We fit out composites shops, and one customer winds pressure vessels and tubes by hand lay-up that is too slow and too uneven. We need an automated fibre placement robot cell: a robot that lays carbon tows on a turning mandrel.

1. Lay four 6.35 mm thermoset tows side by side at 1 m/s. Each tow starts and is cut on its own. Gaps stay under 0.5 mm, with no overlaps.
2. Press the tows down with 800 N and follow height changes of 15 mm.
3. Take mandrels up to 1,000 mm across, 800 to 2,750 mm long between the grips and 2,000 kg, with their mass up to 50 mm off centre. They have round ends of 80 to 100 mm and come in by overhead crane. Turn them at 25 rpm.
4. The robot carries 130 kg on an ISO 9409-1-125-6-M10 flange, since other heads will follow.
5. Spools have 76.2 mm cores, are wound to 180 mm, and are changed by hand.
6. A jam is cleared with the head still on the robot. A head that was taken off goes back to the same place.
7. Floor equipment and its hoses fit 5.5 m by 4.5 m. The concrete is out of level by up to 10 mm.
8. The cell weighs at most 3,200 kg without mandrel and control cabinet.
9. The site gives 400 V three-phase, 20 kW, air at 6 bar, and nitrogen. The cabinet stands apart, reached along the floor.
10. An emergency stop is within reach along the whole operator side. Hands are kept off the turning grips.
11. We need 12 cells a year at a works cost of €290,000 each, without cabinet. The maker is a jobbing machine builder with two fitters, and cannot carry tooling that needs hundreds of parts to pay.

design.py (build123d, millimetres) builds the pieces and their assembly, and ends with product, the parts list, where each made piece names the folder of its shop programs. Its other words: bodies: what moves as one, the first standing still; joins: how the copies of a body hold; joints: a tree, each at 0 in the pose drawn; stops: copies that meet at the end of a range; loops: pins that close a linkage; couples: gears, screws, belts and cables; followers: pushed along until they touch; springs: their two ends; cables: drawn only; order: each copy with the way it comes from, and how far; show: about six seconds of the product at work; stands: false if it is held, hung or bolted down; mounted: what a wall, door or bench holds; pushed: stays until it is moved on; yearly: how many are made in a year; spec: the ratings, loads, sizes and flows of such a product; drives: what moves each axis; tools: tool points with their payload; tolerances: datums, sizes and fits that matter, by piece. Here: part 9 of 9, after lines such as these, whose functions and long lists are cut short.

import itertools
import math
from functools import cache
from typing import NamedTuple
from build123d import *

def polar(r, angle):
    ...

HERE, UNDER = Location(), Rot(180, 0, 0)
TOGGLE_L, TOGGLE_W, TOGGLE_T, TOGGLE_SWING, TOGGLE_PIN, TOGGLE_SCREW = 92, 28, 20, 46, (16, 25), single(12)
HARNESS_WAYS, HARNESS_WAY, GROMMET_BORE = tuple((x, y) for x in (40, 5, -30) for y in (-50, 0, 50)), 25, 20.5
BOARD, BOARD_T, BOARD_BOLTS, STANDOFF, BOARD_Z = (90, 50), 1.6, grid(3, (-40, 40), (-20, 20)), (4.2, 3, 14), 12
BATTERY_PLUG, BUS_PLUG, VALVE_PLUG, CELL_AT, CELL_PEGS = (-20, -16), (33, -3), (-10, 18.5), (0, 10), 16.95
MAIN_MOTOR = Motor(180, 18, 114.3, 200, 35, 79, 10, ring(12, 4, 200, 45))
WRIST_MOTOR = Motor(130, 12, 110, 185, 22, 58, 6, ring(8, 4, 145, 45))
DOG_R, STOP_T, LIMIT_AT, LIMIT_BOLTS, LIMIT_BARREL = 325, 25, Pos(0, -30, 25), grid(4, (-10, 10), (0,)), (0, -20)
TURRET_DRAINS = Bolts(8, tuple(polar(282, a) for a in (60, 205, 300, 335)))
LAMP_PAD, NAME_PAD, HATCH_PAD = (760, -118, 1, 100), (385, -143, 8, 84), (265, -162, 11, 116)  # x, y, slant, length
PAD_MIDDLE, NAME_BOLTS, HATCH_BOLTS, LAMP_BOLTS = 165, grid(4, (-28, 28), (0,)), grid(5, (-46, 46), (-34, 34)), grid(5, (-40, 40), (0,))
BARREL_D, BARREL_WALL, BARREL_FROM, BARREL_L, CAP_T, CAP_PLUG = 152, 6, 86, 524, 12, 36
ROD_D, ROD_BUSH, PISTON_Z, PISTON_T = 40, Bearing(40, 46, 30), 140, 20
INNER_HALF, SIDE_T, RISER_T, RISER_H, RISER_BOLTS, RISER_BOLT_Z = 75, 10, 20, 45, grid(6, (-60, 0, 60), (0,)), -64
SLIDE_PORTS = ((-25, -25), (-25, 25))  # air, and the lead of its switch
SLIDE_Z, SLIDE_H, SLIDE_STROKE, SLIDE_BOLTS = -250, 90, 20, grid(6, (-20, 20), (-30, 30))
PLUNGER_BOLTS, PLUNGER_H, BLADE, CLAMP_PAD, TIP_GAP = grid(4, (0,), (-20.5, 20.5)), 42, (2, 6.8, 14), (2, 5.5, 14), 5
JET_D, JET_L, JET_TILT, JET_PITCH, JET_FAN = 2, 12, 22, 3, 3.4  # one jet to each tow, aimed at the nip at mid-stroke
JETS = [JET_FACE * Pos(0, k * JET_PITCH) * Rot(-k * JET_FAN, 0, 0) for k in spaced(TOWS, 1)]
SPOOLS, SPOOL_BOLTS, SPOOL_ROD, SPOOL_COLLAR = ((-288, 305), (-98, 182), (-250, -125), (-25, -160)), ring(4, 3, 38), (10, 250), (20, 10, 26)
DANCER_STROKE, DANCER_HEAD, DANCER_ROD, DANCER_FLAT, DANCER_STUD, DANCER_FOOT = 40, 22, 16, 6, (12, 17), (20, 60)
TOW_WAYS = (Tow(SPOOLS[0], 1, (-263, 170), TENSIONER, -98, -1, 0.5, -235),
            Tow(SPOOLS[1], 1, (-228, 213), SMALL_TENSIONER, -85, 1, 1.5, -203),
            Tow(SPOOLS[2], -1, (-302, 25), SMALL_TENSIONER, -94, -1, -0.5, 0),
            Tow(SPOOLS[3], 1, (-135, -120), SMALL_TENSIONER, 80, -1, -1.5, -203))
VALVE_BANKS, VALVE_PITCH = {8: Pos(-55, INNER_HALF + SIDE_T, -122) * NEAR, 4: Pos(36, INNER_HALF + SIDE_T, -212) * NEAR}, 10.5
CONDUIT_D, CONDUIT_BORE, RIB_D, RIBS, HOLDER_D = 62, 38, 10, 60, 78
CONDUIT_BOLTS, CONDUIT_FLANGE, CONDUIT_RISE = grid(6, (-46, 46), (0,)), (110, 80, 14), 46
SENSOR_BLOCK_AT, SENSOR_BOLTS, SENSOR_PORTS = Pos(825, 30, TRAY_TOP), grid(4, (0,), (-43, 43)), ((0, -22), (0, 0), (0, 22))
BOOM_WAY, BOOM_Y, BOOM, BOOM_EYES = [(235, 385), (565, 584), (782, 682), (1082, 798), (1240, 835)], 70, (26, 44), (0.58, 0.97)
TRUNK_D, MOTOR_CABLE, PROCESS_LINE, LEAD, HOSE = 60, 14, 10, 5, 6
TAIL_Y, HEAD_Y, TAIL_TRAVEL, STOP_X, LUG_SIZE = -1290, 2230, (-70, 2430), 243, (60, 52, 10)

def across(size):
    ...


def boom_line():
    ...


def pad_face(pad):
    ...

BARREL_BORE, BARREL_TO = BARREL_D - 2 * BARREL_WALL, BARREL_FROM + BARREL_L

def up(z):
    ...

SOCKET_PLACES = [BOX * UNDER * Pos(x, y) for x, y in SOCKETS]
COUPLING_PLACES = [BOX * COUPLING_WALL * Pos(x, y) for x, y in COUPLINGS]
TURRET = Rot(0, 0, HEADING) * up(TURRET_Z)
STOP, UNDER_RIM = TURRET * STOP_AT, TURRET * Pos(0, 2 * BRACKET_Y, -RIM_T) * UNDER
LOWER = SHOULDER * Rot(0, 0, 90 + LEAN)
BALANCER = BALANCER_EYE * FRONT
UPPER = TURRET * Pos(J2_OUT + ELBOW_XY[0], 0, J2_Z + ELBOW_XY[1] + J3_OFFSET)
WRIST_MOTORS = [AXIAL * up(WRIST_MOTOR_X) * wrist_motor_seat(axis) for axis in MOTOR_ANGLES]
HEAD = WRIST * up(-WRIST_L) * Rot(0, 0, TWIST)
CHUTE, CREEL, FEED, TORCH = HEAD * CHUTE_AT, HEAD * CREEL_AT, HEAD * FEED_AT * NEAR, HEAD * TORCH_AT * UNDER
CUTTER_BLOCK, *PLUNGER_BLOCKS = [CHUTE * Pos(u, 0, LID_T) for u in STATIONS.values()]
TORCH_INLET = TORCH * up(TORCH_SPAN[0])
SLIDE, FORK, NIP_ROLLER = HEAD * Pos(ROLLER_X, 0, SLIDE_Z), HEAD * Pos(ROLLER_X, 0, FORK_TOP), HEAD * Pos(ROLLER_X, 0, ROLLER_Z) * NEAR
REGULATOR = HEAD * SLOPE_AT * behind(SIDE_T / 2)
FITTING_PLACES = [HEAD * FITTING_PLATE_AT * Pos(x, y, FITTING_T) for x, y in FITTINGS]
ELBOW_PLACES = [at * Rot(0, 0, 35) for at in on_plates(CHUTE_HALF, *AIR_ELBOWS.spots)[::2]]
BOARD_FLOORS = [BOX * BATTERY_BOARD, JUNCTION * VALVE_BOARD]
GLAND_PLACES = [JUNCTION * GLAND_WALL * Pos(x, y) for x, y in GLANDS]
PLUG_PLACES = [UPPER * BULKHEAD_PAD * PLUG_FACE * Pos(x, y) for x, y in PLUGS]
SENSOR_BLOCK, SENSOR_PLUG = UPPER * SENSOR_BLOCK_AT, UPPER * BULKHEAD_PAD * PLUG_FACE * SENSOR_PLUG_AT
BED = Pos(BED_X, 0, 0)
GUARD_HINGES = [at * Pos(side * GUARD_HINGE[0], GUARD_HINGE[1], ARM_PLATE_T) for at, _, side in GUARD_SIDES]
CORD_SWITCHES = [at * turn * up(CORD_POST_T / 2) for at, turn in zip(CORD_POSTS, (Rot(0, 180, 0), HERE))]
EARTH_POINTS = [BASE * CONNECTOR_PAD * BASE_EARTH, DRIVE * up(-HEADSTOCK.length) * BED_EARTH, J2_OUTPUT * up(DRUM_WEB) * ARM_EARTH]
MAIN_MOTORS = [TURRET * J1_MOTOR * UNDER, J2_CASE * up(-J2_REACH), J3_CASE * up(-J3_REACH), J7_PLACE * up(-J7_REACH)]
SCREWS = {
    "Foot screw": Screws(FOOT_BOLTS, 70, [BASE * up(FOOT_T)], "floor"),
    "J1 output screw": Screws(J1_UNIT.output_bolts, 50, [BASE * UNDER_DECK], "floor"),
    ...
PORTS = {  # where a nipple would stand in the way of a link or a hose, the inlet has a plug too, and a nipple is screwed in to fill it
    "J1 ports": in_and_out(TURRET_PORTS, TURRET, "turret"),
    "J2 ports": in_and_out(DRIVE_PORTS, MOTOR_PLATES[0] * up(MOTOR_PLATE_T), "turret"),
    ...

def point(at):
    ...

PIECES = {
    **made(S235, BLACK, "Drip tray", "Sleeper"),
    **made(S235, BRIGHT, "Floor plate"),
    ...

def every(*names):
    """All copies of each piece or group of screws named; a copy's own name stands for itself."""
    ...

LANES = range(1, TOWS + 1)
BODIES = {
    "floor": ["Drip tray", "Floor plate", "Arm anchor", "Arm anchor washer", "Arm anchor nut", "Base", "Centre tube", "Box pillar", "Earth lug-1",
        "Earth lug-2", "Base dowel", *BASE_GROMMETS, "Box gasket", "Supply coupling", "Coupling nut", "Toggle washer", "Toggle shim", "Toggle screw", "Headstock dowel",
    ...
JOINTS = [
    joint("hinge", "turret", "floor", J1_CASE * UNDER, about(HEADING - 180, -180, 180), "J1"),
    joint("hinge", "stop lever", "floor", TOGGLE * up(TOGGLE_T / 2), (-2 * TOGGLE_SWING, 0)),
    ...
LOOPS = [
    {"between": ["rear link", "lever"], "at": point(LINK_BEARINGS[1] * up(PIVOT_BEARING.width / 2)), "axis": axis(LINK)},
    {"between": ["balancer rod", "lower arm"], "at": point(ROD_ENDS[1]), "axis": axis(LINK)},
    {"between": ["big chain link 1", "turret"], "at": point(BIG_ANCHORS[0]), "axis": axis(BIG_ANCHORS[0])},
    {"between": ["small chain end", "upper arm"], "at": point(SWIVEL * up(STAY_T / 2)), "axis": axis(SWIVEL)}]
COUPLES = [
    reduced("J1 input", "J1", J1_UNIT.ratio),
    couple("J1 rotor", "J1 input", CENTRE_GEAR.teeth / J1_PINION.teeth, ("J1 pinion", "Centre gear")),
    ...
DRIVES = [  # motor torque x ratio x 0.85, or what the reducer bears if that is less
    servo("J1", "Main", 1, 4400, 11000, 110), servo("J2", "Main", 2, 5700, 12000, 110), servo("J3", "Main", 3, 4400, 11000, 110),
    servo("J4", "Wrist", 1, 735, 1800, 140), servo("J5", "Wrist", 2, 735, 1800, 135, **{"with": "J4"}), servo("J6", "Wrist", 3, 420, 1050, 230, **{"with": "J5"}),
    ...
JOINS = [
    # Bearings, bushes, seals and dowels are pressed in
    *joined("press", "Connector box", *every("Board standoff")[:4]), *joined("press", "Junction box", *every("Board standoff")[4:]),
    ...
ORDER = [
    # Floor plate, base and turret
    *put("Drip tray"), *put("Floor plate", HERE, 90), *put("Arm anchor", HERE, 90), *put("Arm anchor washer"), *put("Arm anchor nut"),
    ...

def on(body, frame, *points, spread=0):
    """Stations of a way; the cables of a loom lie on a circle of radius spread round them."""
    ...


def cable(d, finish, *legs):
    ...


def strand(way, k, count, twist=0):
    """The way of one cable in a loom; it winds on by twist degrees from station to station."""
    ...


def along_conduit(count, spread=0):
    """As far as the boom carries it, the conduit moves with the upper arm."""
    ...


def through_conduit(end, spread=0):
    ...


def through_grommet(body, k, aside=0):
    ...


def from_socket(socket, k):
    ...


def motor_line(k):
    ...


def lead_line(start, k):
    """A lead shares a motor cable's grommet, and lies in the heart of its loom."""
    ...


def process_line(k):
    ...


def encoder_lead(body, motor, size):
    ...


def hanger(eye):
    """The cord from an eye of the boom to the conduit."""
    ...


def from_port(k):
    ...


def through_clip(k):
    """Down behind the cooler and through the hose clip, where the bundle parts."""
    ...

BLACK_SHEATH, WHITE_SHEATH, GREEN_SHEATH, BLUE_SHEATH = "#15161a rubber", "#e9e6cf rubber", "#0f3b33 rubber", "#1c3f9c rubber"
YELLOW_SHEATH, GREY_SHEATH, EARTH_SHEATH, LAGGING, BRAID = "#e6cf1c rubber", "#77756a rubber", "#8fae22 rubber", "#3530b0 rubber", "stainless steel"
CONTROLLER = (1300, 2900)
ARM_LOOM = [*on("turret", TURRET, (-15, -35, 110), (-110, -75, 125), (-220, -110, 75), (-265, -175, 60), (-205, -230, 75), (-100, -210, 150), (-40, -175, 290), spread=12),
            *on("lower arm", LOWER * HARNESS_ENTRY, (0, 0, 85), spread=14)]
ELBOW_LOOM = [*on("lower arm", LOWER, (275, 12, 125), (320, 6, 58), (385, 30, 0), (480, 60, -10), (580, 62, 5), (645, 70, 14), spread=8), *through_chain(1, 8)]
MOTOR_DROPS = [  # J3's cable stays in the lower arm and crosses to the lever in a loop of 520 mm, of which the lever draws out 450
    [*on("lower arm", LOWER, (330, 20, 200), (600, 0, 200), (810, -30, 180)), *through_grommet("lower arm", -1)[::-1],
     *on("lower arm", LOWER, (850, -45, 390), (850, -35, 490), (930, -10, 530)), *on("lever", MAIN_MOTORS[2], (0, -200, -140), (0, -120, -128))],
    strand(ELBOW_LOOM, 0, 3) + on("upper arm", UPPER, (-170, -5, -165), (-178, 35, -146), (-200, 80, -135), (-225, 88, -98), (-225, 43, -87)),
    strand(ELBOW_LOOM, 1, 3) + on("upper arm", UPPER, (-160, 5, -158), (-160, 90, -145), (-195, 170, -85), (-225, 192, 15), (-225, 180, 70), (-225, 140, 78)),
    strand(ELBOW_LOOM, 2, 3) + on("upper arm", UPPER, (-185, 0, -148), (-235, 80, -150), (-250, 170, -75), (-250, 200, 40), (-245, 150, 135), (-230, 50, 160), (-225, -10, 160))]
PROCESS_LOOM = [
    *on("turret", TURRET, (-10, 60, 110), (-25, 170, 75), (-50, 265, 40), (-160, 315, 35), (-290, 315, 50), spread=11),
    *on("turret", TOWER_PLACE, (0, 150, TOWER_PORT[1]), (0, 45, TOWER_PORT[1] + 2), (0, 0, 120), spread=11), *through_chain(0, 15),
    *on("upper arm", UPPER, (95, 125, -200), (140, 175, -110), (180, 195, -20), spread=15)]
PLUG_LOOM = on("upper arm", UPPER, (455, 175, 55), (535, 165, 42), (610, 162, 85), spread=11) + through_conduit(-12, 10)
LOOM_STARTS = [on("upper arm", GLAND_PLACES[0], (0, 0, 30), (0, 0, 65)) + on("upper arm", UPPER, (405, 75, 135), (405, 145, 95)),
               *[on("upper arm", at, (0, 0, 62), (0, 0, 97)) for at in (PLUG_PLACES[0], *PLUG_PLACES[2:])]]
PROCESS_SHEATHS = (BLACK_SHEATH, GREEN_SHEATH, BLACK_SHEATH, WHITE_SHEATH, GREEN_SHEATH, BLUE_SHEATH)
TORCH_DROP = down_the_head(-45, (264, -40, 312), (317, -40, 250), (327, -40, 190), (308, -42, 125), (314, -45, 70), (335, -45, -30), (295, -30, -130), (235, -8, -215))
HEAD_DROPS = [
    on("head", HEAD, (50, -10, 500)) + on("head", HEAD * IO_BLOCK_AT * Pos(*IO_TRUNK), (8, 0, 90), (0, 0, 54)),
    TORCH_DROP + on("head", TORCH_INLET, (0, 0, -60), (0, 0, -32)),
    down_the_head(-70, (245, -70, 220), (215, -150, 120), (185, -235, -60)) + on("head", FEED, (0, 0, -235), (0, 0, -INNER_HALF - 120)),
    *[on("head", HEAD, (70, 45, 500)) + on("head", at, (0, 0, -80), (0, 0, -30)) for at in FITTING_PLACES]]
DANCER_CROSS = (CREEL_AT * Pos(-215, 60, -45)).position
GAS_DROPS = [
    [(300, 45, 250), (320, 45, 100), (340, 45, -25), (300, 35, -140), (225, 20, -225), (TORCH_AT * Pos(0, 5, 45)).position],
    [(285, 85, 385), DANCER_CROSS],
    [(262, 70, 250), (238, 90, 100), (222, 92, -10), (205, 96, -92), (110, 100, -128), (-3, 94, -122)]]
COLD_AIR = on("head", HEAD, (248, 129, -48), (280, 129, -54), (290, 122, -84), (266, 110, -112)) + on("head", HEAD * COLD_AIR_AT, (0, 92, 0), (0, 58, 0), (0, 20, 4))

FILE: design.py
# Supply rails, all from the controller's cabinet through the two floor trunks; each has its breaker there:
#   400 V three-phase with neutral and earth, 40 A: the amplifiers of J1 to J7;  230 V, 6 A, on a 30 mA trip: the torch
#   24 V, 10 A: the seven brakes (7 A);  24 V, 10 A: feed drive, valves, regulator and spool brakes (6.5 A at most);  24 V, 2 A: lamp, switches and valve bus
#   3 V cell: the turn counters of J1 to J6; J7's encoder has its cell in the cabinet
# Pull-cord and guard switches: two NC contacts each, in series on the safety relay's two channels. Through doubled contactors the relay cuts the 400 V,
#   the torch's 230 V and both 10 A rails, so the brakes fall; it also drops the dump valve that vents both air lines. The nitrogen runs on and cools the torch
# J1, J2, J3, J7: 5 kW motors, 11 A rated and 30 A peak, each on a 35 A amplifier, by a 14 mm hybrid cable (4 x 2.5 mm2, brake pair, encoder pair)
# J4, J5, J6: 2.5 kW motors, 6 A rated and 15 A peak, each on a 20 A amplifier, by the same cable
# First socket, 40 of its 48 poles: power and brake cores of J1 to J6 (36), torch (3), earth. Second socket, 44 poles: encoder pairs and screens (18),
#   battery (2), lamp (2), J1 reference switch (3), thermocouple (2), valve bus (4), feed motor with its encoder, the regulator and the slide's switch (13)
# Three couplings beside them: nitrogen; air at a pressure set in the cabinet, for the four dancers; air at 6 bar, for the valves, the regulator and the cooler
# The valve bus ends on the valve board, whose 16 drivers feed the head's distributor: twelve valve coils and four spool brakes
# Valves: the bank of eight for the cutters and the clamps, the bank of four for the pinch rollers, so that a lane can be clamped, fed or left free
# Earth: lugs on base, lower arm and headstock; each motor's cable earths the link that it stands on, and the torch's the head
CABLES = [
    *[cable(TRUNK_D, BLACK_SHEATH, on("floor", at, (0, 0, 95), (0, 0, 130)), on("floor", HERE, *[(x, y, TRUNK_D / 2 + 1) for x, y in loop]))
      for at, loop in zip(SOCKET_PLACES[::-1], ([(760, -250), (1000, -310), (1260, -220), (1405, -20), (1400, 300), (1330, 1200), (CONTROLLER[0] + 35, CONTROLLER[1])],
                                                [(820, -160), (1020, -225), (1200, -160), (1300, 0), (1290, 300), (1250, 1200), (CONTROLLER[0] - 35, CONTROLLER[1])]))],
    *[cable(PROCESS_LINE, BLACK_SHEATH, on("floor", at, (0, 0, 45), (0, 0, 110)), on("floor", HERE, (500 + 12 * k, 420, 115), *[(x + 12 * k, y, 6) for x, y in ((640, 640), (1050, 1300), (1170, CONTROLLER[1]))]))
      for k, at in enumerate(COUPLING_PLACES)],
    cable(MOTOR_CABLE, BLACK_SHEATH, motor_line(0), on("turret", TURRET, (-10, 0, 150)), on("turret", MAIN_MOTORS[0], (-110, 70, -205), (-35, 108, -215), (0, 112, -156))),
    cable(MOTOR_CABLE, BLACK_SHEATH, motor_line(1), on("turret", TURRET, (5, 60, 140), (-5, 190, 165), (60, 255, 150), (140, 246, 120), (194, 244, 118))),
    *[cable(MOTOR_CABLE, BLACK_SHEATH, motor_line(k + 2), strand(ARM_LOOM, k, 4), through_grommet("lower arm", len(HARNESS_WAYS) + k, -3), drop) for k, drop in enumerate(MOTOR_DROPS)],
    cable(44, GREY_SHEATH, ARM_LOOM[1:-1]), cable(44, GREY_SHEATH, ELBOW_LOOM[:6]),
    *[encoder_lead(body, at, MAIN_MOTOR) for body, at in zip(("turret", "turret", "lever", "floor"), MAIN_MOTORS)],
    *[encoder_lead("upper arm", at, WRIST_MOTOR) for at in WRIST_MOTORS],
    cable(LEAD, BLACK_SHEATH, lead_line(from_socket(1, 0), 0), ARM_LOOM, through_grommet("lower arm", len(HARNESS_WAYS) + 2, 7),
          on("lower arm", LOWER, (480, -20, PAD_MIDDLE), (700, -40, PAD_MIDDLE)), on("lower arm", LOWER * pad_face(LAMP_PAD), (0, 0, -45), (0, 0, 0))),
    cable(LEAD, EARTH_SHEATH, lead_line(on("floor", EARTH_POINTS[0], (8, 0, 3), (25, 0, 35)), 1), ARM_LOOM, through_grommet("lower arm", len(HARNESS_WAYS), 7),
          on("lower arm", EARTH_POINTS[2], (60, 0, 50), (14, 0, 28), (8, 0, 3))),
    cable(LEAD, BLACK_SHEATH, lead_line(from_socket(1, 1), 2), on("turret", TURRET, (0, 45, 80), (-25, 200, 75), (-20, 275, 70), (50, 298, 42), (115, 272, 34)), on("turret", TURRET * Pos(*TURRET_DRAINS.spots[0]), (0, 0, 22), (0, 0, 5), (0, 0, -10), (0, 0, -26)),
          on("turret", STOP, (26, 27, -8), (28, 12, 8), (28, 10, 36), (30, -30, 36), (30, -95, 36), (14, -116, 35), (0, -94, STOP_T + 9))),
    cable(PROCESS_LINE, BLACK_SHEATH, on("upper arm", SENSOR_BLOCK, (15, 0, 10), (45, 20, 12), (30, 62, 12)), on("upper arm", UPPER, (720, 90, 102), (620, 90, 102), (520, 94, 102), (430, 165, 40)),
          on("upper arm", SENSOR_PLUG, (0, 0, 110), (0, 0, 86))),
    cable(LEAD, BLACK_SHEATH, on("upper arm", SENSOR_PLUG, (0, 0, 0), (0, 0, -50)), on("upper arm", PLUG_PLACES[1], (0, 0, -62), (0, 0, -28))),
    *[cable(LEAD, YELLOW_SHEATH, on("upper arm", SENSOR_BLOCK, (x, y, 46), (x + 14, y, 62), (42, y + 8, 42), (45, 20, 12))) for x, y in SENSOR_PORTS[:2]],
    cable(LEAD, BLACK_SHEATH, on("floor", BOARD_FLOORS[0], (*BATTERY_PLUG, BOARD_Z + 10), (*BATTERY_PLUG, 50)), on("floor", SOCKET_PLACES[1], (0, 0, -55), (0, 0, -18))),
    *[cable(LEAD, EARTH_SHEATH, on("floor", EARTH_POINTS[0], (0, y / 5, 3), (10, y / 2, 40)), on("floor", at, (0, 0, -60), (0, 0, -18))) for at, y in zip(SOCKET_PLACES, (-40, 40))],
    cable(LEAD, EARTH_SHEATH, on("floor", EARTH_POINTS[1], (0, 8, 3), (0, 70, 25), (0, 260, 45)), on("floor", HERE, (-1250, 2660, 4), (0, 2790, 4), (CONTROLLER[0] - 95, CONTROLLER[1], 4))),
    *[cable(PROCESS_LINE, sheath, process_line(k), strand(PROCESS_LOOM, k, 6), on("upper arm", at, (0, 0, -62), (0, 0, -28))) for k, (at, sheath) in enumerate(zip(PLUG_PLACES, PROCESS_SHEATHS))],
    cable(PROCESS_LINE, BLACK_SHEATH, on("upper arm", PLUG_PLACES[1], (0, 0, 62), (0, 0, 95)), on("upper arm", GLAND_PLACES[1], (0, 0, 85), (0, 0, 30))),
    *[cable(PROCESS_LINE, sheath, start, strand(PLUG_LOOM, k, 6), drop) for k, (start, sheath, drop) in enumerate(zip(LOOM_STARTS, PROCESS_SHEATHS, HEAD_DROPS))],
    *[cable(LEAD, BLACK_SHEATH, on("upper arm", at, (0, 0, -10), (0, 0, -50)), on("upper arm", BOARD_FLOORS[1], (x - 20, y, 55), (x, y, BOARD_Z + 11)))
      for at, (x, y) in zip(GLAND_PLACES, (VALVE_PLUG, BUS_PLUG))],
    *[cable(PROCESS_LINE, sheath, on("head", at, (0, 0, 45), (0, 0, 70)), on("head", HEAD, *drop)) for at, drop, sheath in zip(FITTING_PLACES, GAS_DROPS, (BRAID, BLACK_SHEATH, BLACK_SHEATH))],
    *[cable(LEAD, WHITE_SHEATH, from_port(4 + k // 2), on("head", CREEL, (-330, 0.3 * y, -125), (0.5 * (x - 300), 0.8 * y, -150), (x, y, -110), (x, y, -62)))
      for k, (x, y) in enumerate(SPOOLS)],
    *[cable(4, YELLOW_SHEATH, from_port(port), on("head", HEAD * Pos(*polar(4, 60 * k)), (130, 62, 320), (222, 92, 150), (221, 96, 56), (216, 94, 10)), through_clip(k), on("head", HEAD, *drop))
      for k, (port, drop) in enumerate(zip((0, 1, 2, 3, 6, 7), [[(115, 104, -112), (50, 104, -96), (-13, 107, -90)]] * 4 + [[(125, 104, -170), (57, 107, -180)]] * 2))],
    *[cable(4, WHITE_SHEATH, on("head", HEAD, DANCER_CROSS), on("head", CREEL, (0.5 * (u - 215), 0.5 * (v + 60), -62), (u, v, -40), (u, v, -DANCER_STUD[1]))) for u, v in (tow.dancer for tow in TOW_WAYS)],
    *[cable(8, BLACK_SHEATH, on("head", HEAD * VALVE_BANKS[bank], (x, 39, 11), (x + 22, 56, 14)), on("head", HEAD, *way), through_clip(k)[:0:-1],
            on("head", HEAD, (178, 62 - 9 * k, -30), (165, 50 - 9 * k, -75)), on("head", at, (18, 14, PLUNGER_H + 16), (0, 0, PLUNGER_H)))
      for k, (bank, x, way, at) in enumerate(zip((8, 8, 4), (*across(4 * VALVE_PITCH), 0), ([(-35, 112, -160), (20, 122, -160), (110, 104, -146)], [(30, 106, -150), (110, 104, -138)], [(108, 100, -240), (138, 104, -170)]),
                                                 (CUTTER_BLOCK, *PLUNGER_BLOCKS)))],
    cable(HOSE, WHITE_SHEATH, on("head", HEAD, (-3, 94, -122), (6, 97, -100), (6, 97, -68))),
    cable(HOSE, WHITE_SHEATH, on("head", HEAD, (52, 129, -64), (40, 108, -70), (6, 97, -68), (-56, 99, -64), (-105, 112, -80), (-124, 116, -125), (-100, 110, -190), (-45, 100, -214), (5, 94, -212))),
    cable(HOSE, WHITE_SHEATH, on("head", HEAD, (-56, 99, -64), (-118, 97, -62), (-142, 92, -110), (-126, 90, -185)), on("head", REGULATOR, (0, -74, 15), (0, -50, 15))),
    *[cable(12, BRAID, on("head", HEAD, (x - 12, y, z), (x + 12, y, z))) for x, y, z in ((6, 97, -68), (-56, 99, -64))],  # tees
    cable(HOSE, WHITE_SHEATH, on("head", REGULATOR, (0, 50, 15), (20, 72, 15), (90, 50, 15), (125, 20, -5)), on("head", SLIDE, (*SLIDE_PORTS[0], -40), (*SLIDE_PORTS[0], -20), (*SLIDE_PORTS[0], 0))),
    cable(LEAD, BLACK_SHEATH, on("head", FEED, (0, 0, -INNER_HALF - 120), (-30, 0, -215)), on("head", HEAD, (40, -130, -150), (-110, -100, -115), (-146, -50, -130)), on("head", REGULATOR, (-62, 15, 15), (-38, 10, 15))),
    cable(LEAD, BLACK_SHEATH, on("head", REGULATOR, (38, -10, 15), (85, -20, 15), (125, -20, -5)), on("head", SLIDE, (*SLIDE_PORTS[1], -40), (*SLIDE_PORTS[1], -20), (*SLIDE_PORTS[1], 0))),
    cable(8, BLUE_SHEATH, COLD_AIR), cable(26, LAGGING, COLD_AIR[:-2]), cable(26, BLACK_SHEATH, TORCH_DROP[1:7]),
    cable(HOSE, WHITE_SHEATH, COLD_AIR[-3:-2], *[on("head", at, (0, 26, 26)) for at in ELBOW_PLACES]),
    *[cable(HOSE, WHITE_SHEATH, on("head", at, (0, 26, 26), (0, 24, 15), (0, 15, 13))) for at in ELBOW_PLACES],
    # The corrugated conduit with its spiral rib, and the cords that it hangs by
    cable(CONDUIT_D, BLACK_SHEATH, through_conduit(CONDUIT_FLANGE[2])),
    cable(RIB_D, BLACK_SHEATH, strand(along_conduit(4 * RIBS, CONDUIT_D / 2)[2:-2], 0, 1, 90)),
    *[hanger((UPPER * Pos(boom_line() @ place)).position) for place in BOOM_EYES],
    cable(4, "#d81e1e rubber", *[on("floor", at, (0, 0, 85)) for at in CORD_SWITCHES]),
    cable(MOTOR_CABLE, BLACK_SHEATH, on("floor", MAIN_MOTORS[3], (0, -120, -128), (0, -220, -128)), on("floor", BED, (60, 2620, 300), (300, 2600, 30)), on("floor", HERE, (0, 2750, 8), (CONTROLLER[0] - 80, CONTROLLER[1], 8))),
    *[cable(LEAD, BLACK_SHEATH, on(body, at, *start), on("floor", HERE, *[(x, y, 4) for x, y in run], (CONTROLLER[0] - 95, CONTROLLER[1], 4))) for body, at, start, run in (
        ("tailstock", GUARD_HINGES[0], [(0, -58, 15), (0, -140, 25), (-150, -420, 60), (-260, -620, 80), (-290, -880, 100)], [*[(-1130, y) for y in range(-800, 2001, 400)], (-980, 2330), (-600, 2520), (0, 2650)]),
        ("floor", GUARD_HINGES[1], [(0, -58, 15), (0, -140, 25), (190, -420, 60), (290, -620, 70), (320, -820, 80)], [(-1000, 2300), (0, 2700)]),
        ("floor", CORD_SWITCHES[0], [(0, -78, 30), (0, -200, 35), (30, -460, 80)], [*[(-2240, y) for y in range(-1300, 2701, 500)], (-2170, 2960), (-1800, 3010), (-1000, 3000)]),
        ("floor", CORD_SWITCHES[1], [(0, -78, 30), (0, -200, 35), (-30, -460, 40)], [(-2120, 2940), (-1000, 2980)]))]]


def lanes(station, stroke):
    return {f"{station} {k}": stroke for k in LANES}


product = {
    "name": "Automated fibre placement cell",
    "yearly": 12,
    "pieces": PIECES,
    "bodies": {body: every(*names, *(name for name, group in (SCREWS | PORTS).items() if group.body == body)) for body, names in BODIES.items()},
    "joins": JOINS,
    "joints": JOINTS,
    "loops": LOOPS,
    "couples": COUPLES,
    "drives": DRIVES,
    "stops": [{"joint": "tailstock", "at": TAIL_TRAVEL[0], "between": ["Tailstock back-1", "Stop lug-1"]},
              {"joint": "tailstock", "at": TAIL_TRAVEL[1], "between": ["Tailstock front-1", "Stop lug-3"]},
              *[{"joint": "stop lever", "at": angle, "between": ["Stop lever-1", "Stop cradle-1"]} for angle in (-2 * TOGGLE_SWING, 0)]],
    "followers": [{"joint": "stop lever", "between": ["Stop lever-1", "Stop block-1"], "pushed": True}],
    "springs": [{"copy": spring, "from": ["balancer rod", point(BALANCER * up(PISTON_Z + PISTON_T))], "to": ["balancer", point(BALANCER * up(BARREL_TO - CAP_PLUG))]}
                for spring in every("Balancer spring", "Inner spring")],
    "tools": [{"on": "Tool flange-1", "at": point(HEAD), "payload_kg": 130}],  # the arm's rating, of which the head takes about 45 kg
    "cables": CABLES,
    "order": ORDER,
    "tolerances": {"together": [["Base", "Floor plate"], ["Turret", "Link bracket"], ["Upper arm", "Wrist motor plate"]]},  # aligned, screwed tight, then reamed and pinned
    "show": [
        {"move": {"J1": 8, "J2": -14, "J3": -2, "J5": 4, "J6": 20, **lanes("pinch", TIP_GAP)}, "seconds": 1.5},
        {"move": {"compaction": SLIDE_STROKE / 2, "feed": -360, **lanes("dancer", -DANCER_STROKE / 2)}, "seconds": 0.5},
        {"move": lanes("pinch", 0), "seconds": 0.2},
        {"move": {"J1": -6, "J2": -16, "J3": 2, "J4": 12, "J5": -6, "J6": -10, "J7": 360, "tail spindle": -360, "compaction roller": 1440}, "seconds": 2.5, "steady": True},
        {"move": {**lanes("cutter", TIP_GAP), **lanes("clamp", TIP_GAP)}, "seconds": 0.3},
        {"move": {**{f"J{k}": 0 for k in range(1, 7)}, "compaction": 0, **lanes("cutter", 0), **lanes("dancer", 0)}, "seconds": 1.5}],
    "stands": False,
    "mounted": every("Drip tray", "Arm anchor", "Sleeper", "Bed anchor"),  # the anchors are bonded 200 mm into the concrete, and drawn down to the floor only
    "spec": {"grams": 2780000,  # the arm's 1,400 kg, and an estimate for the rest: floor plate and tray 240, bed with its stocks 1,050, head and dress pack 90
             "volts": 400, "watts": 20000, "hot": {"Torch element-1": 250},
             "flows": [{"of": "nitrogen", "bar": 1, "in": point(TORCH_INLET * up(-28)), "out": point(TORCH * JETS[1] * up(-2)), "bore": JET_D}]}}
